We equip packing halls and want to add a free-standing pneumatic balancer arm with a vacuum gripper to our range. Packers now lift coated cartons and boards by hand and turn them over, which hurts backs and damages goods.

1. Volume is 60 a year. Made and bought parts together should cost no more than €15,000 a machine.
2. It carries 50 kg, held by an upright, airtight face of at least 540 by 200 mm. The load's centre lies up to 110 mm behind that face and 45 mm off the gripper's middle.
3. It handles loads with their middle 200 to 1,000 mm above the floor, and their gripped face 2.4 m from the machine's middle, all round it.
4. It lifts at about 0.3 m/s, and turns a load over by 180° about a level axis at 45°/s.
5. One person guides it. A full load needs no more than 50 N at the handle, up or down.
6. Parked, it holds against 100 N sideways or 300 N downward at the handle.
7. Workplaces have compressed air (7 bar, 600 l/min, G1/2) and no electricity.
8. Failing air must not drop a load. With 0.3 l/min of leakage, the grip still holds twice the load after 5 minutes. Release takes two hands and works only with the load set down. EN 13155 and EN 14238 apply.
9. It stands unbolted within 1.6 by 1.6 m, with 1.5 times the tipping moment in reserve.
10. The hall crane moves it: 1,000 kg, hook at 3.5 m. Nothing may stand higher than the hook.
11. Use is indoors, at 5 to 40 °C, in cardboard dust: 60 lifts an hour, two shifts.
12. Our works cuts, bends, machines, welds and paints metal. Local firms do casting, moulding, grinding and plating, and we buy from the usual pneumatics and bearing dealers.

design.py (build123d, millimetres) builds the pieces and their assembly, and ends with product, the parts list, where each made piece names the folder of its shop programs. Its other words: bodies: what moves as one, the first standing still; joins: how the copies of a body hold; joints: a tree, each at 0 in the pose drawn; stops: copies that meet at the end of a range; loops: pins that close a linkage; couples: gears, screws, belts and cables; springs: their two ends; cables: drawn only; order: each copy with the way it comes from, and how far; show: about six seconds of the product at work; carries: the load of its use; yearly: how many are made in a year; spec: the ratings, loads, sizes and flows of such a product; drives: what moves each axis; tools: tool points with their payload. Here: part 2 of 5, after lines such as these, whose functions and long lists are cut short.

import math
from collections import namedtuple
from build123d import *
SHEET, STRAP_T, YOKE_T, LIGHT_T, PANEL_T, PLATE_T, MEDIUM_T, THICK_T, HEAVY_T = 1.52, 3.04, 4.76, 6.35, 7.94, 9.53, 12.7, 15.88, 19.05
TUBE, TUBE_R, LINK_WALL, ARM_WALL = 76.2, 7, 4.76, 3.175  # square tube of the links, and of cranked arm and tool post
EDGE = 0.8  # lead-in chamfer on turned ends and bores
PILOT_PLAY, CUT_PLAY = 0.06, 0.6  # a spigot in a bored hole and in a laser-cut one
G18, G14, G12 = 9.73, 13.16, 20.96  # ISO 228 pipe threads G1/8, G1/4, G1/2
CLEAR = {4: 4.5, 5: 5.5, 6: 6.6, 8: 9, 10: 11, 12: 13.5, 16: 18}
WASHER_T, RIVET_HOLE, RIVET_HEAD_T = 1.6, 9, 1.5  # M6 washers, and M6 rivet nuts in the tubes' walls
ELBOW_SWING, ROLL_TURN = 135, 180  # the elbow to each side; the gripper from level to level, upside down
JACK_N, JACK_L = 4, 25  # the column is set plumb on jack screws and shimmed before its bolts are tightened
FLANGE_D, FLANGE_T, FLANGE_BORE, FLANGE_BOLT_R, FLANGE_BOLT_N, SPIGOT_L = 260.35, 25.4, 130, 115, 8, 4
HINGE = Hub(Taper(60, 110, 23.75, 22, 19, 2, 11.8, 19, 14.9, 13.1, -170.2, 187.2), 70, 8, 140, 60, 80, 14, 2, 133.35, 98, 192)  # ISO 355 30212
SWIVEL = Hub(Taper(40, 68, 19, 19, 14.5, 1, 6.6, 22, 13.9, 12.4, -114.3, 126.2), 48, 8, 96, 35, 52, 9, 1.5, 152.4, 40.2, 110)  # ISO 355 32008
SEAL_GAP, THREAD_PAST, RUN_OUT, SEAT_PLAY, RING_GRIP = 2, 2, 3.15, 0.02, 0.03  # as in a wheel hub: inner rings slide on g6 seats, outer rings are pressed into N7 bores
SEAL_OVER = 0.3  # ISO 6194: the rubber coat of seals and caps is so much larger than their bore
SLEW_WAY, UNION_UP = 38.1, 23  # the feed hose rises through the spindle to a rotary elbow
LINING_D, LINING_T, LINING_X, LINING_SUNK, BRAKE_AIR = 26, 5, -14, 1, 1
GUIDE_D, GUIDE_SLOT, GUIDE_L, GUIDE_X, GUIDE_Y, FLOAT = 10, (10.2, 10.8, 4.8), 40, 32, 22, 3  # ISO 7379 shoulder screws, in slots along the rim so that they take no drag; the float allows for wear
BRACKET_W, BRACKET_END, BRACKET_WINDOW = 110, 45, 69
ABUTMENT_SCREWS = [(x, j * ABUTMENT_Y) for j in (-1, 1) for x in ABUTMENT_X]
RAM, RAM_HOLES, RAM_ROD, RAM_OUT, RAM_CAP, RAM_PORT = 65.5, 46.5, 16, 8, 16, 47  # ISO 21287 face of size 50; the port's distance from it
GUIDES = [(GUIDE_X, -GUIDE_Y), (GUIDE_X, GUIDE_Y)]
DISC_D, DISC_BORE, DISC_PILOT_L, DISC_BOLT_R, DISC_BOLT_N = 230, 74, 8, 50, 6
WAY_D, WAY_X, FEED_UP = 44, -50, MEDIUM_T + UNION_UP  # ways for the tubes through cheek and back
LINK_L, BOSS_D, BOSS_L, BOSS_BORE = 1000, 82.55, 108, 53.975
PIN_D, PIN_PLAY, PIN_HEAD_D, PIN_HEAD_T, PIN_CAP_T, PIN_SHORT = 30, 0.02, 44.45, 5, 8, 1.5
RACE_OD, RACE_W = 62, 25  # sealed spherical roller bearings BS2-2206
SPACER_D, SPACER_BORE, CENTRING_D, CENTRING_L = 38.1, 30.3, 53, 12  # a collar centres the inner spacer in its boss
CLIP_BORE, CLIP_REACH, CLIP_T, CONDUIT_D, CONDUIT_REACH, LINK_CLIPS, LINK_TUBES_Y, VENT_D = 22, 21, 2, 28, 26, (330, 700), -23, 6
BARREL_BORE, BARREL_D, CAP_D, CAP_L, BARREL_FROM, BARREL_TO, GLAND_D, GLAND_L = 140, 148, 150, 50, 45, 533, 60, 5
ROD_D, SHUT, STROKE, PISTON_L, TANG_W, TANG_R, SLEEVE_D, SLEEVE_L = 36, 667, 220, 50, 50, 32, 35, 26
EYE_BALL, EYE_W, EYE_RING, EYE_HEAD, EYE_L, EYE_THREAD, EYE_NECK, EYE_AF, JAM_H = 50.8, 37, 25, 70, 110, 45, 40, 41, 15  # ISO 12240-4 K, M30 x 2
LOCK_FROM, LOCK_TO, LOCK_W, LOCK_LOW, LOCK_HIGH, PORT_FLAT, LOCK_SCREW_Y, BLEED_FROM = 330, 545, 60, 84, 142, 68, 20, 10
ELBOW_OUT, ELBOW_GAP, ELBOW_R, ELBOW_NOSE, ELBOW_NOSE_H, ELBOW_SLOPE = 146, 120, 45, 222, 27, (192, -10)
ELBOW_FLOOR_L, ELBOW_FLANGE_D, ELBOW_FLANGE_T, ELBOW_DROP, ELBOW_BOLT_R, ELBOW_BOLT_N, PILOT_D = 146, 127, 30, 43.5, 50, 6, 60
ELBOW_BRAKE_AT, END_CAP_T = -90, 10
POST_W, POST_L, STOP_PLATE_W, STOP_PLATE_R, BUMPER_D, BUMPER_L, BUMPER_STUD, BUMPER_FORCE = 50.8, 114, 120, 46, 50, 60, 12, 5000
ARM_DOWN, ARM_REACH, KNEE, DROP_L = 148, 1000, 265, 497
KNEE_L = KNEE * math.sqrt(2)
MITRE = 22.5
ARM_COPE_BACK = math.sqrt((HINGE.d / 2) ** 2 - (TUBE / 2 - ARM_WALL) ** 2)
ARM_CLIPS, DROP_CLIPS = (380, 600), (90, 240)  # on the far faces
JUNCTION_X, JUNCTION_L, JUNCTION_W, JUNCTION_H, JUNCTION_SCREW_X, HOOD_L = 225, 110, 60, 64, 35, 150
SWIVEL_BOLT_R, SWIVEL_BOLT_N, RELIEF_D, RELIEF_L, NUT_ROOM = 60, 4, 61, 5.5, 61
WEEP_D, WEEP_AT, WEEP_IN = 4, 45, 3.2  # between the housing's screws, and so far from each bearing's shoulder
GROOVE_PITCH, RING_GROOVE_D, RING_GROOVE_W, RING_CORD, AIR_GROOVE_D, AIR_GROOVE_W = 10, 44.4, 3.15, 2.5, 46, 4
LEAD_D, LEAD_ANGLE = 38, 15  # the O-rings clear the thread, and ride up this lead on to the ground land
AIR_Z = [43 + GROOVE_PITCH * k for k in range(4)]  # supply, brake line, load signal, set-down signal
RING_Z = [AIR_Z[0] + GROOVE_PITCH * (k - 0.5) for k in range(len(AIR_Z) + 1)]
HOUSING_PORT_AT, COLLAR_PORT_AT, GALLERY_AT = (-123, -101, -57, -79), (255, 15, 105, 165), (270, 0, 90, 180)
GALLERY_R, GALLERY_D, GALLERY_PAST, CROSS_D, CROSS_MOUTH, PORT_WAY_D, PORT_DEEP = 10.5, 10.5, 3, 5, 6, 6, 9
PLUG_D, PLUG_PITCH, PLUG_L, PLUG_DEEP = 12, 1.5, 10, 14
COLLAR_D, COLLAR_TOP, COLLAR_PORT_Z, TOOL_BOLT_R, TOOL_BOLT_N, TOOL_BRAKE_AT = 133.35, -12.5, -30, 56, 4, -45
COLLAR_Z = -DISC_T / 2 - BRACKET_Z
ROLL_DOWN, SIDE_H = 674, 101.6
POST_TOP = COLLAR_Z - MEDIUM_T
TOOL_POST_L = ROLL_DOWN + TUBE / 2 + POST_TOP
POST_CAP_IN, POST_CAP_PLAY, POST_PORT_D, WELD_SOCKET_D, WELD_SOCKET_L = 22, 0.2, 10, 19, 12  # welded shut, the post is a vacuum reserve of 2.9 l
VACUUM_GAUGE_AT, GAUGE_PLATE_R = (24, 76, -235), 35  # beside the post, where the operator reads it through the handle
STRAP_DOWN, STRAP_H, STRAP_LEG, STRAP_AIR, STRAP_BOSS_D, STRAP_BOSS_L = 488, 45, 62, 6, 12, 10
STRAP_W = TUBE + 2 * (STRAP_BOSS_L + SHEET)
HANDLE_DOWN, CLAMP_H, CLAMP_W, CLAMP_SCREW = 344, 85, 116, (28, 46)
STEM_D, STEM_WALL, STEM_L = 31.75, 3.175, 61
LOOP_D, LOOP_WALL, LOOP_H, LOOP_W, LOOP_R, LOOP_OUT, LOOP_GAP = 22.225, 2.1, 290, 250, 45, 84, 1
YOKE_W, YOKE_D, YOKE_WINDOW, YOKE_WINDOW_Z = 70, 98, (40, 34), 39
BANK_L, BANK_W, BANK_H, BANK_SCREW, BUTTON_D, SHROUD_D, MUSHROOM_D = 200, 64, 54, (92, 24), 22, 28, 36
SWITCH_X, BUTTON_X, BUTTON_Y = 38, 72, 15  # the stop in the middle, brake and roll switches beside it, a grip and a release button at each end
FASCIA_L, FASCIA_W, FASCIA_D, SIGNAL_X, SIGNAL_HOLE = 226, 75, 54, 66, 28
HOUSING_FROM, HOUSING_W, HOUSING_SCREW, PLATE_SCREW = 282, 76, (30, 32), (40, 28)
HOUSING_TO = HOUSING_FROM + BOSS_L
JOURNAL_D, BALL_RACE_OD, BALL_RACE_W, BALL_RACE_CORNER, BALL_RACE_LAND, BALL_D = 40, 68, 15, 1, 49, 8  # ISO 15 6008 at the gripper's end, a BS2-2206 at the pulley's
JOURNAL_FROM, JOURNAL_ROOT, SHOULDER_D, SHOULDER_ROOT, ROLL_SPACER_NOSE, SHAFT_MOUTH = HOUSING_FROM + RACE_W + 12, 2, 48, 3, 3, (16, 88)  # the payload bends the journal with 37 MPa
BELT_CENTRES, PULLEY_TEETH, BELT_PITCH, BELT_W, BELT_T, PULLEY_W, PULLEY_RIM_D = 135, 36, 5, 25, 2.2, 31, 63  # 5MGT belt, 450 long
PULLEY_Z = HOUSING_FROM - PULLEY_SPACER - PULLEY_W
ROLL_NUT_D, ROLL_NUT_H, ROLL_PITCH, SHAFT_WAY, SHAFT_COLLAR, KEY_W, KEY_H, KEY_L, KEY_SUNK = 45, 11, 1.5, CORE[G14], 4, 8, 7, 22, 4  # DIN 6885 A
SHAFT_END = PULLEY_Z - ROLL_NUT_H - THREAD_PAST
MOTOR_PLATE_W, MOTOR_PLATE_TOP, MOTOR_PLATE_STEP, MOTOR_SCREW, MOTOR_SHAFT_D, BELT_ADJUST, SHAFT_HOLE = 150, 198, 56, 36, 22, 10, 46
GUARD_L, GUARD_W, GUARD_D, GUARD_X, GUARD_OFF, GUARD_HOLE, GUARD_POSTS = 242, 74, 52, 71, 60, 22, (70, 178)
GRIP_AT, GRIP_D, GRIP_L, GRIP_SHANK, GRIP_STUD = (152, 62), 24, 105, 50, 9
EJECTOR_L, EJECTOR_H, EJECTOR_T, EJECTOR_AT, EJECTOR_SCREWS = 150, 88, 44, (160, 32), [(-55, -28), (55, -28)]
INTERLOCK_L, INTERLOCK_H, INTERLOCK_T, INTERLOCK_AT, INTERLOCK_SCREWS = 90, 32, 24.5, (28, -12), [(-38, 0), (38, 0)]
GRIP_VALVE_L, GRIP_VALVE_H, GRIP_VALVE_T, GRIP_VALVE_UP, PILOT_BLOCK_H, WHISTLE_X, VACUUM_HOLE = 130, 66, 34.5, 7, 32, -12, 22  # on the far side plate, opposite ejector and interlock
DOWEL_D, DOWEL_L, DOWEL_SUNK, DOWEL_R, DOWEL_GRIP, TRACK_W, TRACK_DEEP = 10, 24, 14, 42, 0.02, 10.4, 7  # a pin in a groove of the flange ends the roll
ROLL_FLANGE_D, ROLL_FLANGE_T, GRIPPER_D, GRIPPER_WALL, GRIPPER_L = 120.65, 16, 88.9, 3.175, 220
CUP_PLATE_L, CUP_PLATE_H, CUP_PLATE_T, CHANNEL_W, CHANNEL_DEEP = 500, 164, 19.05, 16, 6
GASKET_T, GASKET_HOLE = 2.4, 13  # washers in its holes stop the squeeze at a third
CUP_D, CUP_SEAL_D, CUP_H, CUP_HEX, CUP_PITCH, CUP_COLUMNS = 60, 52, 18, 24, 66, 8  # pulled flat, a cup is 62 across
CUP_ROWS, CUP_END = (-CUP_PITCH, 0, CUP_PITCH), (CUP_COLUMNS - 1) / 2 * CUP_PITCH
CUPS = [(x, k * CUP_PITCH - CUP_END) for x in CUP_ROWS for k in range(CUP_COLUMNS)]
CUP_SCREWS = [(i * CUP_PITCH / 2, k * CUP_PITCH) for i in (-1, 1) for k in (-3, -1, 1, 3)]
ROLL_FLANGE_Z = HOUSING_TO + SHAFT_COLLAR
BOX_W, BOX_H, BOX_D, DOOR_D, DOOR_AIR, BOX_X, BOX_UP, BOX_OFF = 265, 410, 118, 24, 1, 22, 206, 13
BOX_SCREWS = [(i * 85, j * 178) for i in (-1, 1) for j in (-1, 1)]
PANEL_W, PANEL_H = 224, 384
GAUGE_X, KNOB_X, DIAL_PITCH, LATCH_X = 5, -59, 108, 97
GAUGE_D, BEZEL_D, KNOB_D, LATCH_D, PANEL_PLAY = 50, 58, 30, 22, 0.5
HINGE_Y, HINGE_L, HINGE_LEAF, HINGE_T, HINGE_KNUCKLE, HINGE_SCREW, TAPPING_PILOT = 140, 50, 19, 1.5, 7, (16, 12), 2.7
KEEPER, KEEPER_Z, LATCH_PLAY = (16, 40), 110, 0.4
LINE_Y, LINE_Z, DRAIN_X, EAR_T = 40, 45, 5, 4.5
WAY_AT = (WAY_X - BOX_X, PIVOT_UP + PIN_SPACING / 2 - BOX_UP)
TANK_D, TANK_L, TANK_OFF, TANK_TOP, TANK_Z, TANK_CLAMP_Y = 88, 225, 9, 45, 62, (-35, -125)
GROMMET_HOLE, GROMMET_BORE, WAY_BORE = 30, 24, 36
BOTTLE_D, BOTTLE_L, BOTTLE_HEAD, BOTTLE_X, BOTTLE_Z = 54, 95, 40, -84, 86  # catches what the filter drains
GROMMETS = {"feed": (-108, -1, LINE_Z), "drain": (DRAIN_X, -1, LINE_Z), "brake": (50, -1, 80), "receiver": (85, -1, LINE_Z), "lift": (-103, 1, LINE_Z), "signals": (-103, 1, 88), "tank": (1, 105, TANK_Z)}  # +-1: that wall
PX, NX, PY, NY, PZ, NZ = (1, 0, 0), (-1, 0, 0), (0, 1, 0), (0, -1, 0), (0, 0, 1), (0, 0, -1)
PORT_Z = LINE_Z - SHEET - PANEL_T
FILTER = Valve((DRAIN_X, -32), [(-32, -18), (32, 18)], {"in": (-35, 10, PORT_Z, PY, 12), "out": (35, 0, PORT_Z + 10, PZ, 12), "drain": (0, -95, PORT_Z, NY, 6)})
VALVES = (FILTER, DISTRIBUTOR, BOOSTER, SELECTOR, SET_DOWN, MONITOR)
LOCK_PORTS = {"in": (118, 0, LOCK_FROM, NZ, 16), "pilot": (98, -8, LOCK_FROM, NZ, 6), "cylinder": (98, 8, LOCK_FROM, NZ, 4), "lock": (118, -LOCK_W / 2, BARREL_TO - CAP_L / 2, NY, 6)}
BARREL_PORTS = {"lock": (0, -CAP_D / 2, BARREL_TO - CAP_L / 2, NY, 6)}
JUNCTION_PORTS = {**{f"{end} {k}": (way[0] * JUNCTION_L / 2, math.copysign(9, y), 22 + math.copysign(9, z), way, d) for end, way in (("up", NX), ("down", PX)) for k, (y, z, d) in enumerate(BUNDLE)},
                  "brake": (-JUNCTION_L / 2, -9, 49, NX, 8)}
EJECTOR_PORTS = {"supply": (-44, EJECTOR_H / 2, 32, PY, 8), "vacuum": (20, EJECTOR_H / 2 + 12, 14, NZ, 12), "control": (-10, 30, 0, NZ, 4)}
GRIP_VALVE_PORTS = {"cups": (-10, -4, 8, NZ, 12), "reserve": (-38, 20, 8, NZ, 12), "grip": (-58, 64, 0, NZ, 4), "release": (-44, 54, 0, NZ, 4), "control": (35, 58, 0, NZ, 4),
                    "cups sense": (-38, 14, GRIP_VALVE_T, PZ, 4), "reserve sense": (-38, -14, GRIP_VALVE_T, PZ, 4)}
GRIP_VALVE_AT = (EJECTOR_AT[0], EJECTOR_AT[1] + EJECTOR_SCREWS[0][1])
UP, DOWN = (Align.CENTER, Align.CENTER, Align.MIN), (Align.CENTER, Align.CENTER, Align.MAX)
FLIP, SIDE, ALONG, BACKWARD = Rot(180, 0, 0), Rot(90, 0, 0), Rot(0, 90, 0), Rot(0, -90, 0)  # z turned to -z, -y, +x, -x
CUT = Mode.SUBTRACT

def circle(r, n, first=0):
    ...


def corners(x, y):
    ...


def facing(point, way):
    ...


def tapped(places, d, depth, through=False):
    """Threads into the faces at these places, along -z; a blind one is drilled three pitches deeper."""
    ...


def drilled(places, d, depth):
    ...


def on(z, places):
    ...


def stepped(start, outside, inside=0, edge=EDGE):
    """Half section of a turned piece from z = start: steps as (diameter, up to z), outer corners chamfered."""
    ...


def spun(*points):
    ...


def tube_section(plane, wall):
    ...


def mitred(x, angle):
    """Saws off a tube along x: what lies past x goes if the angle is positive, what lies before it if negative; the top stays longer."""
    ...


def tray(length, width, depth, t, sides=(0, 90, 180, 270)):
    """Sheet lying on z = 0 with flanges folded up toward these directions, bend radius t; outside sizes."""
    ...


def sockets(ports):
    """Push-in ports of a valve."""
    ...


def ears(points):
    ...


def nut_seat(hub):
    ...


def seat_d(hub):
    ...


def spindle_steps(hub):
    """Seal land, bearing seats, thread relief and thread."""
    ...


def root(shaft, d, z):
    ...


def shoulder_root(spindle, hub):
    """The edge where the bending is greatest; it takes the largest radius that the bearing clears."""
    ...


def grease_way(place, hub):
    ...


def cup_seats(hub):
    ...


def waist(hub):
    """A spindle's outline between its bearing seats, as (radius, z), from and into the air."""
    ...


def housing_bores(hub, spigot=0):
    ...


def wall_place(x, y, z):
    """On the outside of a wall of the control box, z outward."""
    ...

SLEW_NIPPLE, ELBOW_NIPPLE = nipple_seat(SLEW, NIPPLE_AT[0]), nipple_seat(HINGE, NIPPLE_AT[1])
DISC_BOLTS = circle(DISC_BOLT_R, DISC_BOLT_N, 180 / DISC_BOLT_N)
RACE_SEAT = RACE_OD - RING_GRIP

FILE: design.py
ELBOW_BOLTS = circle(ELBOW_BOLT_R, ELBOW_BOLT_N)


def make_elbow_floor():
    with BuildPart() as floor:
        with BuildSketch():
            Rectangle(ELBOW_FLOOR_L, ELBOW_GAP)
            Circle((PILOT_D + CUT_PLAY) / 2, mode=CUT)
        extrude(amount=HEAVY_T)
        drilled(on(HEAVY_T, ELBOW_BOLTS), CLEAR[10], HEAVY_T)
    return floor.part


ELBOW_DISC_Z = ELBOW_FLANGE_T - ELBOW_DROP


def make_elbow_spindle():
    steps = [(PILOT_D, -ELBOW_DROP), (ELBOW_FLANGE_D, ELBOW_DISC_Z), (DISC_BORE - CUT_PLAY, ELBOW_DISC_Z + DISC_PILOT_L), *spindle_steps(HINGE)]
    with BuildPart() as spindle:
        revolve(stepped(-ELBOW_DROP - 6, steps), Axis.Z)
        fillet(shoulder_root(spindle, HINGE), HINGE.bearing.corner)
        revolve(spun(*waist(HINGE)), Axis.Z, mode=CUT)
        tapped(on(ELBOW_DISC_Z, ELBOW_BOLTS), 10, ELBOW_FLANGE_T, through=True)
        tapped(on(ELBOW_DISC_Z, DISC_BOLTS), 8, 16)
    return spindle.part


def make_elbow_housing():
    with BuildPart() as housing:
        revolve(stepped(0, [(HINGE.d, HINGE.length)], housing_bores(HINGE)), Axis.Z)
        grease_way(ELBOW_NIPPLE, HINGE)
    return housing.part


# Cranked arm
ARM_NUTS, DROP_NUTS = (on(TUBE / 2, [(x, CLIP_REACH) for x in clips]) for clips in (ARM_CLIPS, DROP_CLIPS))


def make_forearm_tube():
    with BuildPart() as tube:
        extrude(tube_section(Plane.YZ.offset(ARM_COPE_BACK), ARM_WALL), ARM_REACH)
        mitred(ARM_REACH - KNEE, MITRE)
        Cylinder(HINGE.d / 2, TUBE, mode=CUT)
        drilled(ARM_NUTS, RIVET_HOLE, ARM_WALL)
    return tube.part


JUNCTION_SCREWS = [(k * JUNCTION_SCREW_X, 0) for k in (-1, 1)]
KNEE_NUTS = on(TUBE / 2, [(JUNCTION_X + x, y) for x, y in JUNCTION_SCREWS])


def make_knee_tube():
    with BuildPart() as tube:
        extrude(tube_section(Plane.YZ.offset(-TUBE), ARM_WALL), KNEE_L + 2 * TUBE)
        mitred(0, -MITRE)
        mitred(KNEE_L, MITRE)
        drilled(KNEE_NUTS, RIVET_HOLE, ARM_WALL)
    return tube.part


def make_drop_tube():
    with BuildPart() as tube:
        extrude(tube_section(Plane.YZ.offset(-TUBE), ARM_WALL), DROP_L + TUBE)
        mitred(0, -MITRE)
        drilled(DROP_NUTS, RIVET_HOLE, ARM_WALL)
    return tube.part


SWIVEL_BOLTS = circle(SWIVEL_BOLT_R, SWIVEL_BOLT_N)


def make_drop_flange():
    with BuildPart() as flange:
        revolve(stepped(-SPIGOT_L, [(SWIVEL.bearing.od - RING_GRIP - PILOT_PLAY, 0), (SWIVEL.d, MEDIUM_T)], NUT_ROOM), Axis.Z)
        drilled(on(MEDIUM_T, SWIVEL_BOLTS), CLEAR[10], MEDIUM_T)
    return flange.part


def make_knee_hood():
    with BuildPart() as hood:
        add(tray(HOOD_L, TUBE, JUNCTION_H, SHEET, (90, 270)))
        drilled(on(SHEET, JUNCTION_SCREWS), CLEAR[6], SHEET)
    return hood.part


# Swivel
HOUSING_PORTS = [Rot(0, 0, a) * Pos(SWIVEL.d / 2, 0, z) * ALONG for a, z in zip(HOUSING_PORT_AT, AIR_Z)]
COLLAR_PORTS = [Rot(0, 0, a) * Pos(COLLAR_D / 2, 0, COLLAR_PORT_Z) * ALONG for a in COLLAR_PORT_AT]
GALLERIES = [Rot(0, 0, a) * Pos(GALLERY_R, 0, COLLAR_Z - SPIGOT_L) * FLIP for a in GALLERY_AT]
GALLERY_DEEP = [z + GALLERY_PAST - COLLAR_Z + SPIGOT_L for z in AIR_Z]
SEAL_SHAFT_D, LAND_END = seat_d(SWIVEL), nut_seat(SWIVEL) - RUN_OUT
LEAD_L = (SEAL_SHAFT_D - LEAD_D) / 2 / math.tan(math.radians(LEAD_ANGLE))
WEEPS = [Rot(0, 0, WEEP_AT) * Pos(SWIVEL.d / 2, 0, z + k * WEEP_IN) * ALONG for z, k in zip(cup_seats(SWIVEL), (1, -1))]  # air that passes an end ring escapes here
CROSS_HOLES = [Rot(0, 0, a) * Pos(SEAL_SHAFT_D / 2, 0, z) * ALONG for a, z in zip(GALLERY_AT, AIR_Z)]
TOOL_BOLTS = circle(TOOL_BOLT_R, TOOL_BOLT_N)
TO_GROOVE = (SWIVEL.d - AIR_GROOVE_D) / 2 + 0.2
GROOVES = [(RING_GROOVE_D, z, RING_GROOVE_W) for z in RING_Z] + [(AIR_GROOVE_D, z, AIR_GROOVE_W) for z in AIR_Z]


def make_swivel_housing():
    (near, far), od = cup_seats(SWIVEL), SWIVEL.bearing.od - RING_GRIP
    bores = [(od, near), (RELIEF_D, near + RELIEF_L), (SWIVEL.bore, far - RELIEF_L), (RELIEF_D, far), (od, SWIVEL.length)]
    with BuildPart() as housing:
        revolve(stepped(-3, [(DISC_BORE - CUT_PLAY, 0), (SWIVEL.d, SWIVEL.length)], bores, edge=0.6), Axis.Z)
        for d, z, width in GROOVES:
            with Locations((0, 0, z)):
                Cylinder(d / 2, width, mode=CUT)
        tapped(HOUSING_PORTS, G18, PORT_DEEP)
        drilled(HOUSING_PORTS, CROSS_D, TO_GROOVE)
        drilled(WEEPS, WEEP_D, (SWIVEL.d - RELIEF_D) / 2 + 1)
        tapped(on(SWIVEL.length, SWIVEL_BOLTS), 10, 20)
        tapped([FLIP * p for p in DISC_BOLTS], 8, 18)
    return housing.part


def make_swivel_spindle():
    steps = [(PILOT_D, COLLAR_Z), (COLLAR_D, COLLAR_TOP), *spindle_steps(SWIVEL)]
    with BuildPart() as spindle:
        revolve(stepped(COLLAR_Z - SPIGOT_L, steps), Axis.Z)
        fillet(shoulder_root(spindle, SWIVEL), SWIVEL.bearing.corner)
        revolve(spun((LEAD_D / 2, LAND_END), (SEAL_SHAFT_D / 2, LAND_END - LEAD_L), (SEAL_SHAFT_D, LAND_END)), Axis.Z, mode=CUT)
        for gallery, depth in zip(GALLERIES, GALLERY_DEEP):
            drilled([gallery], GALLERY_D, depth)
        drilled(GALLERIES, PLUG_D, PLUG_DEEP)  # tapped
        drilled(CROSS_HOLES, CROSS_D, SEAL_SHAFT_D / 2 - GALLERY_R)
        with Locations(*CROSS_HOLES):  # the O-rings pass over these on their way in
            Cone(CROSS_D / 2, CROSS_MOUTH / 2, (CROSS_MOUTH - CROSS_D) / 2, align=DOWN, mode=CUT)
        tapped(COLLAR_PORTS, G18, PORT_DEEP)
        drilled(COLLAR_PORTS, PORT_WAY_D, COLLAR_D / 2 - GALLERY_R)
        tapped([Pos(0, 0, COLLAR_Z) * p * FLIP for p in TOOL_BOLTS], 10, 20)
    return spindle.part


# Tool frame
TONGUE = Rot(0, 0, TOOL_BRAKE_AT) * Pos(DISC_D / 2, 0, 0)
STRAP_BOSSES = [facing((k * TUBE / 2, 0, -STRAP_DOWN - POST_TOP), (k, 0, 0)) for k in (-1, 1)]
POST_PORTS = [facing((-TUBE / 2, 0, rise - ROLL_DOWN - POST_TOP), NX)
              for rise in (EJECTOR_AT[1] + EJECTOR_PORTS["vacuum"][1], GRIP_VALVE_AT[1] + GRIP_VALVE_PORTS["reserve"][1])]  # to the ejector and to the grip valve


def make_post_flange():
    """Carries the tool, and its brake caliper on a tongue."""
    with BuildPart() as flange:
        with BuildSketch():
            Circle(COLLAR_D / 2)
            with Locations(TONGUE * Pos(BRACKET_END, 0, 0)):
                RectangleRounded(BRACKET_END + DISC_D / 2, BRACKET_W, 8, align=(Align.MAX, Align.CENTER))
            with Locations(TONGUE * Pos(LINING_X, 0, 0)):
                RectangleRounded(BRACKET_WINDOW, BRACKET_WINDOW, 5, mode=CUT)
            Circle((PILOT_D + CUT_PLAY) / 2, mode=CUT)
        extrude(amount=MEDIUM_T)
        drilled(on(MEDIUM_T, TOOL_BOLTS), CLEAR[10], MEDIUM_T)
        tapped([TONGUE * p for p in on(MEDIUM_T, GUIDES)], 8, MEDIUM_T, through=True)
        drilled([TONGUE * p for p in on(MEDIUM_T, ABUTMENT_SCREWS)], CLEAR[8], MEDIUM_T)
    return flange.part


def make_tool_post():
    """Hangs from z = 0."""
    with BuildPart() as post:
        extrude(tube_section(Plane.XY, ARM_WALL), -TOOL_POST_L)
        drilled(POST_PORTS, POST_PORT_D, ARM_WALL)
    return post.part


def make_post_cap():
    side = TUBE - 2 * ARM_WALL - POST_CAP_PLAY
    with BuildPart() as cap:
        with BuildSketch():
            RectangleRounded(side, side, TUBE_R - ARM_WALL)
        extrude(amount=YOKE_T)
    return cap.part


def make_gauge_plate():
    """Stands out from the post; origin on the gauge."""
    with BuildPart() as plate:
        with BuildSketch():
            Circle(GAUGE_PLATE_R)
            Rectangle(VACUUM_GAUGE_AT[1] - TUBE / 2, 2 * GAUGE_PLATE_R, align=(Align.MAX, Align.CENTER))
            Circle((GAUGE_D + PANEL_PLAY) / 2, mode=CUT)
        extrude(amount=STRAP_T)
    return plate.part


def make_tube_strap():
    """Holds the four signal tubes against the post."""
    with BuildPart() as strap:
        add(tray(STRAP_W, STRAP_H, STRAP_LEG, SHEET, (0, 180)))
        drilled([facing((k * STRAP_W / 2, 0, SHEET + STRAP_AIR + TUBE / 2), (k, 0, 0)) for k in (-1, 1)], CLEAR[6], SHEET)
    return strap.part


HOUSING_SCREWS = [((HOUSING_FROM + HOUSING_TO) / 2 + z, x) for x, z in corners(*HOUSING_SCREW)]  # along the gripper, up
HOUSING_SIDE_SCREWS = [facing((up, k * HOUSING_W / 2, along - HOUSING_FROM), (0, k, 0)) for along, up in HOUSING_SCREWS for k in (-1, 1)]
SIDE_SCREWS = [(x - at[0], y + at[1]) for at, screws in ((EJECTOR_AT, EJECTOR_SCREWS), (INTERLOCK_AT, INTERLOCK_SCREWS)) for x, y in screws]
VACUUM_HOLES = [(-GRIP_VALVE_AT[0] - x, GRIP_VALVE_AT[1] + y) for x, y, *_ in (GRIP_VALVE_PORTS["cups"], GRIP_VALVE_PORTS["reserve"])]


def make_side_plate():
    """x points away from the gripper."""
    with BuildPart() as plate:
        with BuildSketch():
            with Locations((-HOUSING_TO, 0)):
                RectangleRounded(HOUSING_TO + TUBE / 2 - TUBE_R, SIDE_H, 6, align=(Align.MIN, Align.CENTER))
            with Locations(*[(-along, up) for along, up in HOUSING_SCREWS]):
                Circle(CLEAR[8] / 2, mode=CUT)
            with Locations(*VACUUM_HOLES):
                Circle(VACUUM_HOLE / 2, mode=CUT)
        extrude(amount=LIGHT_T)
        tapped(on(LIGHT_T, SIDE_SCREWS), 5, LIGHT_T, through=True)
    return plate.part


DOWEL_SEAT = Pos(DOWEL_R, 0, BOSS_L)
ROLL_SEATS = [(Pos(0, 0, BOSS_L), BALL_RACE_OD - RING_GRIP, BALL_RACE_W), (FLIP, RACE_SEAT, RACE_W)]


def make_roll_housing():
    with BuildPart() as housing:
        Box(SIDE_H, HOUSING_W, BOSS_L, align=UP)
        drilled([Pos(0, 0, BOSS_L)], BOSS_BORE, BOSS_L)
        for end, seat, depth in ROLL_SEATS:
            with Locations(end):
                Cylinder(seat / 2, depth, align=DOWN, mode=CUT)
                Cone(seat / 2, seat / 2 + EDGE, EDGE, align=DOWN, mode=CUT)
        drilled([DOWEL_SEAT], DOWEL_D - DOWEL_GRIP, DOWEL_SUNK)
        drilled([DOWEL_SEAT], DOWEL_D - 0.2, DOWEL_SUNK + 4)
        tapped(HOUSING_SIDE_SCREWS, 8, 16)
        tapped([Pos(x, y) * FLIP for x, y in corners(*PLATE_SCREW)], 6, 13)
    return housing.part


MOTOR_SCREWS = [(BELT_CENTRES + x, y) for x, y in corners(MOTOR_SCREW, MOTOR_SCREW)]


def make_motor_plate():
    with BuildPart() as plate:
        with BuildSketch():
            with Locations((-SIDE_H / 2, 0)):
                RectangleRounded(MOTOR_PLATE_TOP, HOUSING_W - 1, 4, align=(Align.MIN, Align.CENTER))
            with Locations((MOTOR_PLATE_STEP, 0)):
                RectangleRounded(MOTOR_PLATE_TOP - MOTOR_PLATE_STEP, MOTOR_PLATE_W, 12, align=(Align.MIN, Align.CENTER))
            with Locations((0, 0), (BELT_CENTRES, 0)):
                Circle(SHAFT_HOLE / 2, mode=CUT)
            with Locations(*MOTOR_SCREWS):  # slots tension the belt
                SlotCenterToCenter(BELT_ADJUST, 7, mode=CUT)
        extrude(amount=PLATE_T)
        drilled(on(PLATE_T, corners(*PLATE_SCREW)), CLEAR[6], PLATE_T)
        tapped(on(PLATE_T, [(x, 0) for x in GUARD_POSTS]), 5, PLATE_T, through=True)
        tapped(on(PLATE_T, [GRIP_AT]), 8, PLATE_T, through=True)
    return plate.part


def make_belt_guard():
    with BuildPart() as guard:
        add(tray(GUARD_L, GUARD_W, GUARD_D, SHEET))
        drilled([Pos(-GUARD_X, 0, SHEET)], GUARD_HOLE, SHEET)
        drilled(on(SHEET, [(x - GUARD_X, 0) for x in GUARD_POSTS]), CLEAR[5], SHEET)
    return guard.part


# Gripper
TRACK_SHORT = math.degrees((TRACK_W - DOWEL_D) / 2 / DOWEL_R)
SHAFT_TOP = ROLL_FLANGE_Z + ROLL_FLANGE_T + 2


def make_roll_shaft():
    """In one piece with its flange, and with a radius in every shoulder: the bending is reversed at each roll."""
    steps = [(PIN_D, JOURNAL_FROM), (JOURNAL_D - SEAT_PLAY, HOUSING_TO), (SHOULDER_D, ROLL_FLANGE_Z), (ROLL_FLANGE_D, ROLL_FLANGE_Z + ROLL_FLANGE_T), (GRIPPER_D - 2 * GRIPPER_WALL - CUT_PLAY, SHAFT_TOP)]
    with BuildPart() as shaft:
        revolve(stepped(SHAFT_END, steps, SHAFT_WAY, edge=0.6), Axis.Z)
        for (d, z), radius in zip(steps, (JOURNAL_ROOT, BALL_RACE_CORNER, SHOULDER_ROOT)):
            fillet(root(shaft, d, z), radius)
        drilled([Pos(0, 0, SHAFT_TOP)], *SHAFT_MOUTH)
        tapped([Pos(0, 0, SHAFT_END) * FLIP], G14, 10)
        with BuildSketch(Plane.YZ.offset(PIN_D / 2 - KEY_SUNK)):
            with Locations((0, PULLEY_Z + PULLEY_W / 2)):
                SlotOverall(KEY_L, KEY_W, rotation=90)
        extrude(amount=KEY_H, mode=CUT)
        with BuildSketch(Plane.XY.offset(ROLL_FLANGE_Z)):
            with BuildLine(mode=Mode.PRIVATE):
                track = CenterArc((0, 0), DOWEL_R, TRACK_SHORT - ROLL_TURN, ROLL_TURN - 2 * TRACK_SHORT)
            SlotArc(track, TRACK_W)
        extrude(amount=TRACK_DEEP, mode=CUT)
    return shaft.part


ROLL_SPACER_L = BOSS_L - RACE_W - BALL_RACE_W


def make_roll_spacer():
    """Between the two inner rings, over the shaft's step; a collar centres it in the housing."""
    play, collar = SPACER_BORE - PIN_D, (ROLL_SPACER_L - CENTRING_L) / 2
    outside = [(SPACER_D, ROLL_SPACER_NOSE), (SHOULDER_D, collar), (CENTRING_D, collar + CENTRING_L), (SHOULDER_D, ROLL_SPACER_L)]
    with BuildPart() as spacer:
        revolve(stepped(0, outside, [(SPACER_BORE, JOURNAL_FROM - HOUSING_FROM - RACE_W - 2 * JOURNAL_ROOT), (JOURNAL_D + play, ROLL_SPACER_L)]), Axis.Z)
    return spacer.part


def make_gripper_tube():
    """Welded on from outside; while a load is held it adds 1.2 l to the vacuum reserve."""
    with BuildPart() as tube:
        with BuildSketch():
            Circle(GRIPPER_D / 2)
            Circle(GRIPPER_D / 2 - GRIPPER_WALL, mode=CUT)
        extrude(amount=GRIPPER_L)
    return tube.part


def make_cup_plate_cover(t, hole):
    with BuildPart() as plate:
        with BuildSketch():
            RectangleRounded(CUP_PLATE_H, CUP_PLATE_L, 12)
            Circle(CHANNEL_W / 2, mode=CUT)
            with Locations(*CUP_SCREWS):
                Circle(hole / 2, mode=CUT)
        extrude(amount=t)
    return plate.part


def make_back_plate():
    return make_cup_plate_cover(YOKE_T, CLEAR[6])


def make_gasket():
    return make_cup_plate_cover(GASKET_T, GASKET_HOLE)


CHANNELS = [((x, -CUP_END), (x, CUP_END)) for x in CUP_ROWS] + [((-CUP_PITCH, 0), (CUP_PITCH, 0))]


def make_cup_plate():
    with BuildPart() as plate:
        with BuildSketch():
            RectangleRounded(CUP_PLATE_H, CUP_PLATE_L, 12)
        extrude(amount=CUP_PLATE_T)
        with BuildSketch():
            for a, b in CHANNELS:
                SlotCenterPoint(((a[0] + b[0]) / 2, (a[1] + b[1]) / 2), b, CHANNEL_W)
        extrude(amount=CHANNEL_DEEP, mode=CUT)
        tapped(on(CUP_PLATE_T, CUPS), G14, CUP_PLATE_T - CHANNEL_DEEP, through=True)
        tapped(on(CUP_PLATE_T, CUP_SCREWS), 6, CUP_PLATE_T, through=True)
    return plate.part


# Handle
def make_clamp_plate(hole):
    with BuildPart() as plate:
        with BuildSketch():
            RectangleRounded(CLAMP_H, CLAMP_W, 8)
        extrude(amount=MEDIUM_T)
        drilled(on(MEDIUM_T, corners(*CLAMP_SCREW)), hole, MEDIUM_T)
    return plate.part


def make_stem_plate():
    return make_clamp_plate(8)  # tapped


def make_clamp_back():
    return make_clamp_plate(CLEAR[8])


def make_stem():
    with BuildPart() as stem:
        with BuildSketch():
            Circle(STEM_D / 2)
            Circle(STEM_D / 2 - STEM_WALL, mode=CUT)
        extrude(amount=STEM_L)
    return stem.part


YOKE_L = LOOP_H - 2 * LOOP_D


def make_yoke():
    with BuildPart() as yoke:
        add(tray(YOKE_L, YOKE_W, YOKE_D, YOKE_T, (0, 180)))
        with BuildSketch(Plane.YZ):
            with Locations((0, YOKE_WINDOW_Z)):
                RectangleRounded(*YOKE_WINDOW, 6)
        extrude(amount=-YOKE_L, mode=CUT)
        tapped(on(YOKE_T, corners(*BANK_SCREW)), 4, YOKE_T, through=True)
        drilled([Pos(0, 0, YOKE_T)], VENT_D, YOKE_T)
        drilled([Pos(SIGNAL_X, 0, YOKE_T)], SIGNAL_HOLE, YOKE_T)
    return yoke.part


def make_handle_loop():
    """Its ends meet under the yoke, and are welded to it."""
    x, y = (LOOP_H - LOOP_D) / 2, (LOOP_W - LOOP_D) / 2
    with BuildPart() as loop:
        with BuildLine() as path:
            FilletPolyline((x, LOOP_GAP / 2), (x, y), (-x, y), (-x, -y), (x, -y), (x, -LOOP_GAP / 2), radius=LOOP_R)
        with BuildSketch(Plane((x, LOOP_GAP / 2, 0), z_dir=PY)):
            Circle(LOOP_D / 2)
            Circle(LOOP_D / 2 - LOOP_WALL, mode=CUT)
        sweep(path=path.line)
    return loop.part


GRIP_BUTTONS, RELEASE_BUTTONS = ([(k * BUTTON_X, y) for k in (-1, 1)] for y in (-BUTTON_Y, BUTTON_Y))
SWITCHES = [(k * SWITCH_X, 0) for k in (-1, 1)]


def make_fascia():
    with BuildPart() as fascia:
        add(tray(FASCIA_L, FASCIA_W, FASCIA_D, SHEET, (90, 270)))
        for points, d in ((GRIP_BUTTONS + SWITCHES, BUTTON_D), (RELEASE_BUTTONS, SHROUD_D), ([(0, 0)], MUSHROOM_D)):
            drilled(on(SHEET, [(x, -y) for x, y in points]), d + PANEL_PLAY, SHEET)
        drilled(on(SHEET, corners(*BANK_SCREW)), CLEAR[4], SHEET)
    return fascia.part


# Control box
HINGE_SCREWS = [(y + k * HINGE_SCREW[0], HINGE_SCREW[1]) for y in (-HINGE_Y, HINGE_Y) for k in (-1, 1)]  # along the wall, from the joint
DIALS = [(GAUGE_X, k * DIAL_PITCH) for k in (1, 0, -1)]  # no load, supply, load
KNOBS = [(KNOB_X, k * DIAL_PITCH) for k in (1, -1)]


def make_box_shell():
    with BuildPart() as shell:
        add(tray(BOX_W, BOX_H, BOX_D, SHEET))
        drilled(on(SHEET, BOX_SCREWS), CLEAR[8], SHEET)
        drilled(on(SHEET, [WAY_AT]), WAY_D, SHEET)
        drilled([wall_place(*p) for p in GROMMETS.values()], GROMMET_HOLE, SHEET)
        drilled([wall_place(-1, LINE_Y, LINE_Z), wall_place(BOTTLE_X, -1, BOTTLE_Z)], LATCH_D + PANEL_PLAY, SHEET)
        drilled([wall_place(1, y, TANK_Z) for y in TANK_CLAMP_Y], CLEAR[6], SHEET)
        drilled([wall_place(-1, y, BOX_D + DOOR_AIR / 2 - back) for y, back in HINGE_SCREWS], TAPPING_PILOT, SHEET)
    return shell.part


def make_door():
    """Lies on its face, so x runs to the left."""
    with BuildPart() as door:
        add(tray(BOX_W, BOX_H, DOOR_D, SHEET))
        for points, d in ((DIALS, GAUGE_D), (KNOBS, KNOB_D), ([(LATCH_X, 0)], LATCH_D)):
            drilled(on(SHEET, [(-x, y) for x, y in points]), d + PANEL_PLAY, SHEET)
        drilled([wall_place(1, y, DOOR_D + DOOR_AIR / 2 - back) for y, back in HINGE_SCREWS], TAPPING_PILOT, SHEET)
    return door.part


def make_latch_keeper():
    with BuildPart() as keeper:
        Box(*KEEPER, STRAP_T, align=UP)
    return keeper.part


VALVE_SCREWS = [(v.at[0] + x, v.at[1] + y) for v in VALVES for x, y in v.ears]


def make_mounting_plate():
    with BuildPart() as plate:
        with BuildSketch():
            RectangleRounded(PANEL_W, PANEL_H, 6)
            with Locations(*BOX_SCREWS):
                Circle(CLEAR[8] / 2, mode=CUT)
            with Locations(WAY_AT):
                Circle(WAY_D / 2, mode=CUT)
        extrude(amount=PANEL_T)
        tapped(on(PANEL_T, VALVE_SCREWS), 5, PANEL_T, through=True)
    return plate.part


# Standard parts and bought units
CAP_HEAD = {4: (7, 3), 5: (8.5, 4), 6: (10, 5), 8: (13, 6), 10: (16, 8), 12: (18, 10)}  # ISO 4762: head, key


def hexagon(across, z, height, mode=Mode.ADD):
    with BuildSketch(Plane.XY.offset(z)) as flats:
        RegularPolygon(across / 2, 6, major_radius=False)
    extrude(flats.sketch, height, mode=mode)


def make_cap_screw(d, length):
    head, key = CAP_HEAD[d]
    with BuildPart() as screw:
        revolve(spun((0, -length), (d / 2 - 0.6, -length), (d / 2, 0.6 - length), (d / 2, 0), (head / 2, 0), (head / 2, 0.9 * d), (head / 2 - 0.1 * d, d), (0, d)), Axis.Z)
        hexagon(key, 0.45 * d, d, CUT)
    return screw.part


def make_countersunk_screw(d, length):
    with BuildPart() as screw:
        revolve(spun((0, -length), (0.4 * d, -length), (d / 2, 0.1 * d - length), (d / 2, -0.62 * d), (1.12 * d, 0), (0, 0)), Axis.Z)
        hexagon(0.6 * d, -0.44 * d, d, CUT)
    return screw.part


def make_foot_bolt(length=35):
    with BuildPart() as bolt:
        hexagon(24, 0, 10)
        revolve(spun((0, 0), (14, 0), (14, 8.4), (12, 10), (0, 10)), Axis.Z, mode=Mode.INTERSECT)
        revolve(spun((0, -length), (7.4, -length), (8, 0.6 - length), (8, 0), (0, 0)), Axis.Z)
    return bolt.part


def make_ring(bore, outside, height):
    with BuildPart() as ring:
        revolve(stepped(0, [(outside, height)], bore, edge=0), Axis.Z)
    return ring.part


def make_jack_screw():
    with BuildPart() as screw:
        revolve(stepped(-JACK_L, [(16, 0)], edge=0.6), Axis.Z)
        hexagon(8, -9, 9, CUT)
    return screw.part


def make_dowel():
    with BuildPart() as dowel:
        revolve(stepped(0, [(DOWEL_D, DOWEL_L)], edge=0.5), Axis.Z)
    return dowel.part

def make_nipple():
    """DIN 71412 A; a ball closes its head."""
    with BuildPart() as nipple:
        revolve(spun((1.25, -5.5), (2.4, -5.5), (3, -4.9), (3, 3), (2.45, 4.4), (2.45, 5.8), (3.25, 6.8), (3.25, 7.9), (1.6, 10.5), (1, 10.5), (1, 10), (0, 10), (0, 3), (1.25, 3)), Axis.Z)
        with BuildSketch():
            RegularPolygon(3.5, 6, major_radius=False, rotation=30)
            Circle(1.25, mode=CUT)
        extrude(amount=3)
        with Locations((0, 0, 9.6)):
            Sphere(0.9)
    return nipple.part


def make_bumper():
    """Between a base plate with a stud and a steel striking plate."""
    with BuildPart() as bumper:
        revolve(stepped(-BUMPER_STUD, [(10, 0), (BUMPER_D, 3), (BUMPER_D - 2, BUMPER_L - 3), (BUMPER_D, BUMPER_L)], edge=0.6), Axis.Z)
    return bumper.part


def make_plug():
    with BuildPart() as plug:
        revolve(stepped(-PLUG_L, [(PLUG_D, 0)], edge=0.9), Axis.Z)
        hexagon(6, -5, 5, CUT)
    return plug.part


RIVET_L, RIVET_THREAD = 13, 6.5


def make_rivet_nut():
    with BuildPart() as nut:
        revolve(stepped(-RIVET_L, [(RIVET_HOLE, 0), (13, RIVET_HEAD_T)], [(6, RIVET_THREAD - RIVET_L), (7.2, RIVET_HEAD_T)], edge=0.3), Axis.Z)
    return nut.part


def make_tube_plug():
    """The tube's end on z = 0; its ribs as the tube bends them"""
    with BuildPart() as plug:
        for inset, z, height, mode in ((0, 0, 5, Mode.ADD), (ARM_WALL + 1.2, -17, 17, Mode.ADD), *[(ARM_WALL, -3.7 * k, 0.9, Mode.ADD) for k in range(1, 5)], (ARM_WALL + 2.8, -17, 17, CUT)):
            with BuildSketch(Plane.XY.offset(z)):
                RectangleRounded(TUBE - 2 * inset, TUBE - 2 * inset, TUBE_R - inset)
            extrude(amount=height, mode=mode)
        fillet(plug.faces().sort_by(Axis.Z)[-1].edges(), 2)
    return plug.part


def make_tapping_screw():
    with BuildPart() as screw:
        revolve(spun((0, -6.5), (0.35, -6.5), (1.75, -3.7), (1.75, 0), (3.3, 0), (3.3, 1.7), (2.25, 2.9), (0, 2.9)), Axis.Z)
        with Locations(Pos(0, 0, 2.9), Pos(0, 0, 2.9) * Rot(0, 0, 90)):
            Box(3.6, 0.8, 1.5, align=DOWN, mode=CUT)
    return screw.part


def make_guide_screw():
    with BuildPart() as screw:
        revolve(stepped(-GUIDE_L - 13, [(8, -GUIDE_L - 2.8), (6.25, -GUIDE_L), (GUIDE_D, 0), (16, 7)], edge=0.3), Axis.Z)
        hexagon(5, 2.8, 5, CUT)
    return screw.part


def make_slotted_nut(d, outside, height):
    with BuildPart() as nut:
        revolve(stepped(0, [(outside - 0.1 * d, 0.2 * height), (outside, height)], d, edge=0.5), Axis.Z)
        with PolarLocations(outside / 2, 4):
            Box(0.09 * outside, 0.1 * outside, 3 * height, mode=CUT)
    return nut.part


def make_cup(b):
    """Outer ring of a taper roller bearing; its back on z = 0."""
    slope = math.tan(math.radians(b.angle))
    with BuildPart() as ring:
        Cylinder(b.od / 2, b.cup, align=UP)
        fillet(ring.edges().filter_by(GeomType.CIRCLE).sort_by(Axis.Z)[0], b.corner)
        Cone(0.04 - b.apex * slope, 0.04 + (b.cup - b.apex) * slope, b.cup, align=UP, mode=CUT)
    return ring.part


def make_cone(b):
    """Inner ring with its rollers; its back on z = width."""
    half = math.radians(b.angle - b.lean)
    slope, long, rib = math.tan(math.radians(b.lean) - half), 0.68 * b.cone, 0.12 * b.roller
    front, low, high = b.width - b.cone, b.width - 0.87 * b.cone, b.width - 0.19 * b.cone
    r_low, r_high = ((z - b.apex) * slope + 0.05 for z in (low, high))
    with BuildPart() as ring:
        with Locations(*[p * Pos(0, 0, b.apex) * Rot(0, b.lean, 0) * Pos(0, 0, b.reach) for p in circle(0, b.rollers)]):
            Cone((b.reach - long / 2) * math.tan(half), (b.reach + long / 2) * math.tan(half), long)
        revolve(spun((b.bore / 2, front), (r_low + rib, front), (r_low + rib, low), (r_low, low), (r_high, high), (r_high + 3 * rib, high), (r_high + 3 * rib, b.width),
                     (b.bore / 2 + b.corner, b.width), (b.bore / 2, b.width - b.corner)), Axis.Z)
    return ring.part


def both_rows(*half, width=RACE_W):
    return spun(*half, *[(r, width - z) for r, z in reversed(half)])


def make_race_inner():
    with BuildPart() as ring:
        revolve(both_rows((PIN_D / 2, 0.6), (PIN_D / 2 + 0.6, 0), (18.75, 0), (18.75, 4), (20.5, 11.5)), Axis.Z)
    return ring.part


def make_race_outer():
    """With its two rows of rollers and both seals."""
    with BuildPart() as ring:
        revolve(both_rows((RACE_OD / 2, EDGE), (RACE_OD / 2 - EDGE, 0), (27.5, 0), (27.5, 0.6), (18.85, 0.6), (18.85, 2), (26, 2), (26, 2.4), (18.78, 4), (20.53, 11.5), (27.5, 10)), Axis.Z)
    return ring.part


BALL_PITCH_R = (JOURNAL_D + BALL_RACE_OD) / 4


def make_ball_race_inner():
    with BuildPart() as ring:
        revolve(both_rows((JOURNAL_D / 2, BALL_RACE_CORNER), (JOURNAL_D / 2 + BALL_RACE_CORNER, 0), (BALL_RACE_LAND / 2, 0), width=BALL_RACE_W), Axis.Z)
        with Locations((0, 0, BALL_RACE_W / 2)):
            Torus(BALL_PITCH_R, BALL_D / 2 + 0.03, mode=CUT)
    return ring.part


def make_ball_race_outer():
    rim, lip, land = BALL_RACE_OD / 2, BALL_RACE_LAND / 2 + 0.1, 2 * BALL_PITCH_R - BALL_RACE_LAND / 2
    with BuildPart() as ring:
        revolve(both_rows((rim, BALL_RACE_CORNER), (rim - BALL_RACE_CORNER, 0), (land + 1, 0), (land + 1, 0.6), (lip, 0.6), (lip, 2), (land, 2), width=BALL_RACE_W), Axis.Z)
        with Locations((0, 0, BALL_RACE_W / 2)):
            Torus(BALL_PITCH_R, BALL_D / 2)
    return ring.part


def make_lip_seal(shaft, bore, w):
    """DIN 3760 A; the air side on z = 0."""
    r, h = shaft / 2, (bore + SEAL_OVER - shaft) / 2
    case = [(0.93, 0), (1, 0.1), (1, 0.9), (0.93, 1), (0.76, 1), (0.72, 0.95), (0.72, 0.28)]
    lip = [(0.3, 0.28), (0.25, 0.42), (0.3, 0.56), (0.38, 0.66), (0.36, 0.88), (0.3, 0.95), (0.23, 0.95), (0, 0.72), (0.205, 0.28), (0.22, 0)]
    with BuildPart() as seal:
        revolve(spun(*[(r + a * h, b * w) for a, b in case], *[(r + a * w, b * w) for a, b in lip]), Axis.Z)
    return seal.part


def make_end_cap():
    """A steel cup in a coat of rubber 1 mm thick."""
    with BuildPart() as cap:
        revolve(stepped(0, [(HINGE.bearing.od + SEAL_OVER, END_CAP_T)], [(0, 2), (HINGE.bearing.od - 6, END_CAP_T)], edge=0.6), Axis.Z)
    return cap.part


def make_o_ring():
    with BuildPart() as ring:
        Torus((SWIVEL.bearing.bore + RING_CORD) / 2, RING_CORD / 2)
    return ring.part


def ram_port(length):
    return Pos(0, -RAM / 2, length - RAM_PORT) * SIDE


def make_ram_body(length):
    """Rear face on z = 0, port toward -y; disc springs behind the pistons press the rod out."""
    with BuildPart() as body:
        for z, side, height in ((0, RAM, length - RAM_PORT + RAM_CAP / 2), (0, RAM - 0.6, length), (length - RAM_CAP, RAM, RAM_CAP)):
            with BuildSketch(Plane.XY.offset(z)):
                RectangleRounded(side, side, 5)
            extrude(amount=height)
        drilled(on(length, corners(RAM_HOLES / 2, RAM_HOLES / 2)), 6.8, length)
        drilled([ram_port(length)], G18, 7.5)
        drilled([Pos(0, 0, length)], RAM_ROD + 0.1, length - RAM_CAP)
    return body.part


def make_ram_rod(length):
    with BuildPart() as rod:
        revolve(stepped(RAM_CAP, [(RAM_ROD, length + RAM_OUT)], edge=0.5), Axis.Z)
        drilled([Pos(0, 0, length + RAM_OUT)], 10, 16)
    return rod.part


GLAND_PORT = BARREL_TO - CAP_L / 2
LOCK_SCREWS = [Pos(LOCK_HIGH, k * LOCK_SCREW_Y, GLAND_PORT) * ALONG for k in (-1, 1)]
BLEED_SEAT = Pos(LOCK_HIGH, 0, LOCK_FROM + BLEED_FROM) * ALONG
PISTON_FROM = BARREL_FROM + CAP_L
REAR_PORT = Pos(CAP_D / 2, 0, BARREL_FROM + CAP_L / 2) * ALONG


def make_barrel():
    """Rear eye with a dry bush, end caps, and the rod lock ahead of the piston's room."""
    with BuildPart() as barrel:
        revolve(stepped(BARREL_FROM, [(CAP_D, PISTON_FROM), (BARREL_D, BARREL_TO - CAP_L), (CAP_D, BARREL_TO), (GLAND_D, BARREL_TO + GLAND_L)], edge=2), Axis.Z)
        with BuildSketch(Plane.XZ):
            Circle(TANG_R)
            Rectangle(2 * TANG_R, BARREL_FROM, align=(Align.CENTER, Align.MIN))
            Circle(SLEEVE_D / 2 + 0.02, mode=CUT)
        extrude(amount=TANG_W / 2, both=True)
        revolve(stepped(PISTON_FROM, [(BARREL_BORE, PISTON_FROM + PISTON_L + STROKE), (ROD_D + 0.1, BARREL_TO + GLAND_L)], edge=0), Axis.Z, mode=CUT)
        with Locations((PORT_FLAT, 0, GLAND_PORT)):
            Box(CAP_D, CAP_D, CAP_L, align=(Align.MIN, Align.CENTER, Align.CENTER), mode=CUT)
        drilled(LOCK_SCREWS, 8, LOCK_HIGH - PORT_FLAT + 18)
        drilled([REAR_PORT], G12, 14)
        sockets(BARREL_PORTS)
    return barrel.part


def make_breather():
    """Lets the idle side of the piston breathe."""
    with BuildPart() as breather:
        revolve(stepped(-10, [(G12, 0), (19, 10)], [(14, 8), (0, 10)], edge=0.6), Axis.Z)
        hexagon(24, 0, 6)
        Cylinder(7, 8, align=UP, mode=CUT)
    return breather.part


def make_piston_rod():
    """Drawn right in."""
    with BuildPart() as rod:
        revolve(stepped(PISTON_FROM, [(BARREL_BORE - 0.1, PISTON_FROM + PISTON_L), (ROD_D, SHUT - EYE_L - JAM_H - 3), (PIN_D, SHUT - EYE_L + EYE_THREAD - 5)], edge=1), Axis.Z)
    return rod.part


def make_lock_valve():
    with BuildPart() as valve:
        with Locations((LOCK_LOW, 0, LOCK_FROM)):
            Box(LOCK_HIGH - LOCK_LOW, LOCK_W, LOCK_TO - LOCK_FROM, align=(Align.MIN, Align.CENTER, Align.MIN))
        fillet(valve.edges().filter_by(Axis.Z), 4)
        with Locations((PORT_FLAT, 0, GLAND_PORT)):
            Box(LOCK_LOW - PORT_FLAT, LOCK_W - 8, CAP_L - 6, align=(Align.MIN, Align.CENTER, Align.CENTER))
        drilled(LOCK_SCREWS, CLEAR[8], LOCK_HIGH - PORT_FLAT)
        drilled(LOCK_SCREWS, 15, 9)
        drilled([BLEED_SEAT], G18, PORT_DEEP)
        sockets(LOCK_PORTS)
    return valve.part


def make_bleed_valve():
    """Lets out the air that the anti-fall valve shuts in, once the arm is lowered or propped."""
    with BuildPart() as valve:
        revolve(stepped(-FITTING_THREAD, [(G18, 0), (12, 14), (16, 26)], edge=0.6), Axis.Z)
        hexagon(14, 0, 6)
        with Locations((0, 0, 26)), PolarLocations(8.5, 12):
            Cylinder(1.2, 12, align=DOWN, mode=CUT)
    return valve.part


def make_rod_end():
    with BuildPart() as eye:
        with Locations(SIDE):
            Cylinder(EYE_HEAD / 2, EYE_RING)
        fillet(eye.edges().filter_by(GeomType.CIRCLE), 3)
        revolve(spun((0, -EYE_L), (EYE_NECK / 2, -EYE_L), (EYE_NECK / 2, -EYE_HEAD * 0.65), (EYE_RING / 2 - 3, -EYE_HEAD * 0.4), (0, -EYE_HEAD * 0.4)), Axis.Z)
        hexagon(EYE_AF, -EYE_L, JAM_H)
        drilled([Pos(0, 0, -EYE_L) * FLIP], PIN_D, EYE_THREAD)
        Sphere(EYE_BALL / 2 + 0.03, mode=CUT)
    return eye.part


def make_rod_end_ball():
    with BuildPart() as ball:
        Sphere(EYE_BALL / 2)
        Box(EYE_BALL, EYE_W, EYE_BALL, mode=Mode.INTERSECT)
        with Locations(SIDE):
            Cylinder(PIN_D / 2, EYE_W, mode=CUT)
    return ball.part


def make_jam_nut():
    with BuildPart() as nut:
        hexagon(46, 0, JAM_H)
        drilled([Pos(0, 0, JAM_H)], PIN_D, JAM_H)
    return nut.part


FITTING_L, FITTING_THREAD, ELBOW_FITTING_H, CHECK_L = 21, 6, 16, 36
TWIN_PORTS = {k: (8, k * 8, ELBOW_FITTING_H, PX, 8) for k in (-1, 1)}
INLET_THREAD = 12
INLET_PORTS = {"out": (0, 0, -INLET_THREAD, NZ, 12)}
UNION_PORTS = {"in": (0, 0, -INLET_THREAD, NZ, 12), "out": (-10, 0, UNION_UP, NX, 12)}


def make_fitting(thread, tube):
    body, bore = max(tube + 5, 12), max(tube - 2.5, 2.5)
    with BuildPart() as fitting:
        revolve(stepped(-FITTING_THREAD, [(thread, 0), (body, FITTING_L)], [(bore, 5), (tube + 0.2, FITTING_L)], edge=0.5), Axis.Z)
        hexagon(body + 1, 0, 4.5)
        drilled([Pos(0, 0, 5)], bore, 5)
    return fitting.part


def make_check_valve(thread, across):
    """Screws in at one end and takes a 12 mm tube at the other; a soft-seated poppet lies between."""
    with BuildPart() as valve:
        revolve(stepped(-FITTING_THREAD, [(thread, 0), (across - 1, CHECK_L)], edge=0.5), Axis.Z)
        hexagon(across, 0, 12)
        drilled([Pos(0, 0, CHECK_L)], 12.2, FITTING_L - 5)
        drilled([FLIP * Pos(0, 0, FITTING_THREAD)], thread - 4, 2 * FITTING_THREAD)
    return valve.part


def make_twin_elbow():
    with BuildPart() as fitting:
        revolve(stepped(-FITTING_THREAD, [(G18, 0), (12, ELBOW_FITTING_H)], edge=0.5), Axis.Z)
        hexagon(14, 0, 5)
        with Locations((0, 0, ELBOW_FITTING_H)):
            Box(16, 30, 15)
        sockets(TWIN_PORTS)
        drilled([FLIP * Pos(0, 0, FITTING_THREAD)], 5.5, ELBOW_FITTING_H)
    return fitting.part


def make_air_inlet():
    """A G1/2 elbow with a coupling plug that points down, and a push-in port inside the column."""
    with BuildPart() as inlet:
        revolve(stepped(-INLET_THREAD, [(G12, 0), (20, 30)], edge=0.6), Axis.Z)
        hexagon(24, 0, 7)
        sockets(INLET_PORTS)
        revolve(Pos(0, 0, 20) * SIDE * stepped(0, [(18, 22), (12, 32), (9, 37), (12, 44)], [(0, 9), (7, 44)], edge=0.6), Axis((0, 0, 20), NY))
    return inlet.part


def make_rotary_elbow():
    with BuildPart() as elbow:
        revolve(stepped(-INLET_THREAD, [(G12, 0), (26, UNION_UP + 12)], edge=0.6), Axis.Z)
        hexagon(27, 0, 8)
        sockets(UNION_PORTS)
    return elbow.part


def make_clip(bore, reach):
    """Its screw on the origin, its loop toward -y."""
    with BuildPart() as clip:
        with BuildSketch(Plane.YZ):
            with Locations((-reach, 0)):
                Rectangle(reach + 7, CLIP_T, align=(Align.MIN, Align.MIN))
            with Locations((-reach, bore / 2 + CLIP_T)):
                Circle(bore / 2 + CLIP_T)
                Circle(bore / 2, mode=CUT)
        extrude(amount=7.5, both=True)
        drilled([Pos(0, 0, CLIP_T)], CLEAR[6], CLIP_T)
    return clip.part


def make_grommet(hole, bore, wall):
    with BuildPart() as grommet:
        revolve(stepped(-wall - 2, [(hole + 4, -wall), (hole, 0), (hole + 6, 2)], bore, edge=0.6), Axis.Z)
    return grommet.part


def make_junction():
    with BuildPart() as block:
        Box(JUNCTION_L, JUNCTION_W, JUNCTION_H, align=UP)
        drilled(on(JUNCTION_H, JUNCTION_SCREWS), CLEAR[6], JUNCTION_H)
        sockets(JUNCTION_PORTS)
    return block.part


def make_filter():
    with BuildPart() as unit:
        Box(50, 50, 60, align=UP)
        fillet(unit.edges().filter_by(Axis.Y), 5)
        revolve(Pos(0, 0, PORT_Z) * SIDE * stepped(-65, [(30, -38), (38, 0), (44, 85), (24, 95)], edge=2), Axis((0, 0, PORT_Z), NY))
        with Locations((0, 0, PORT_Z)):  # an elbow on each side
            Box(90, 20, 20)
        ears(FILTER.ears)
        sockets(FILTER.ports)
    return unit.part
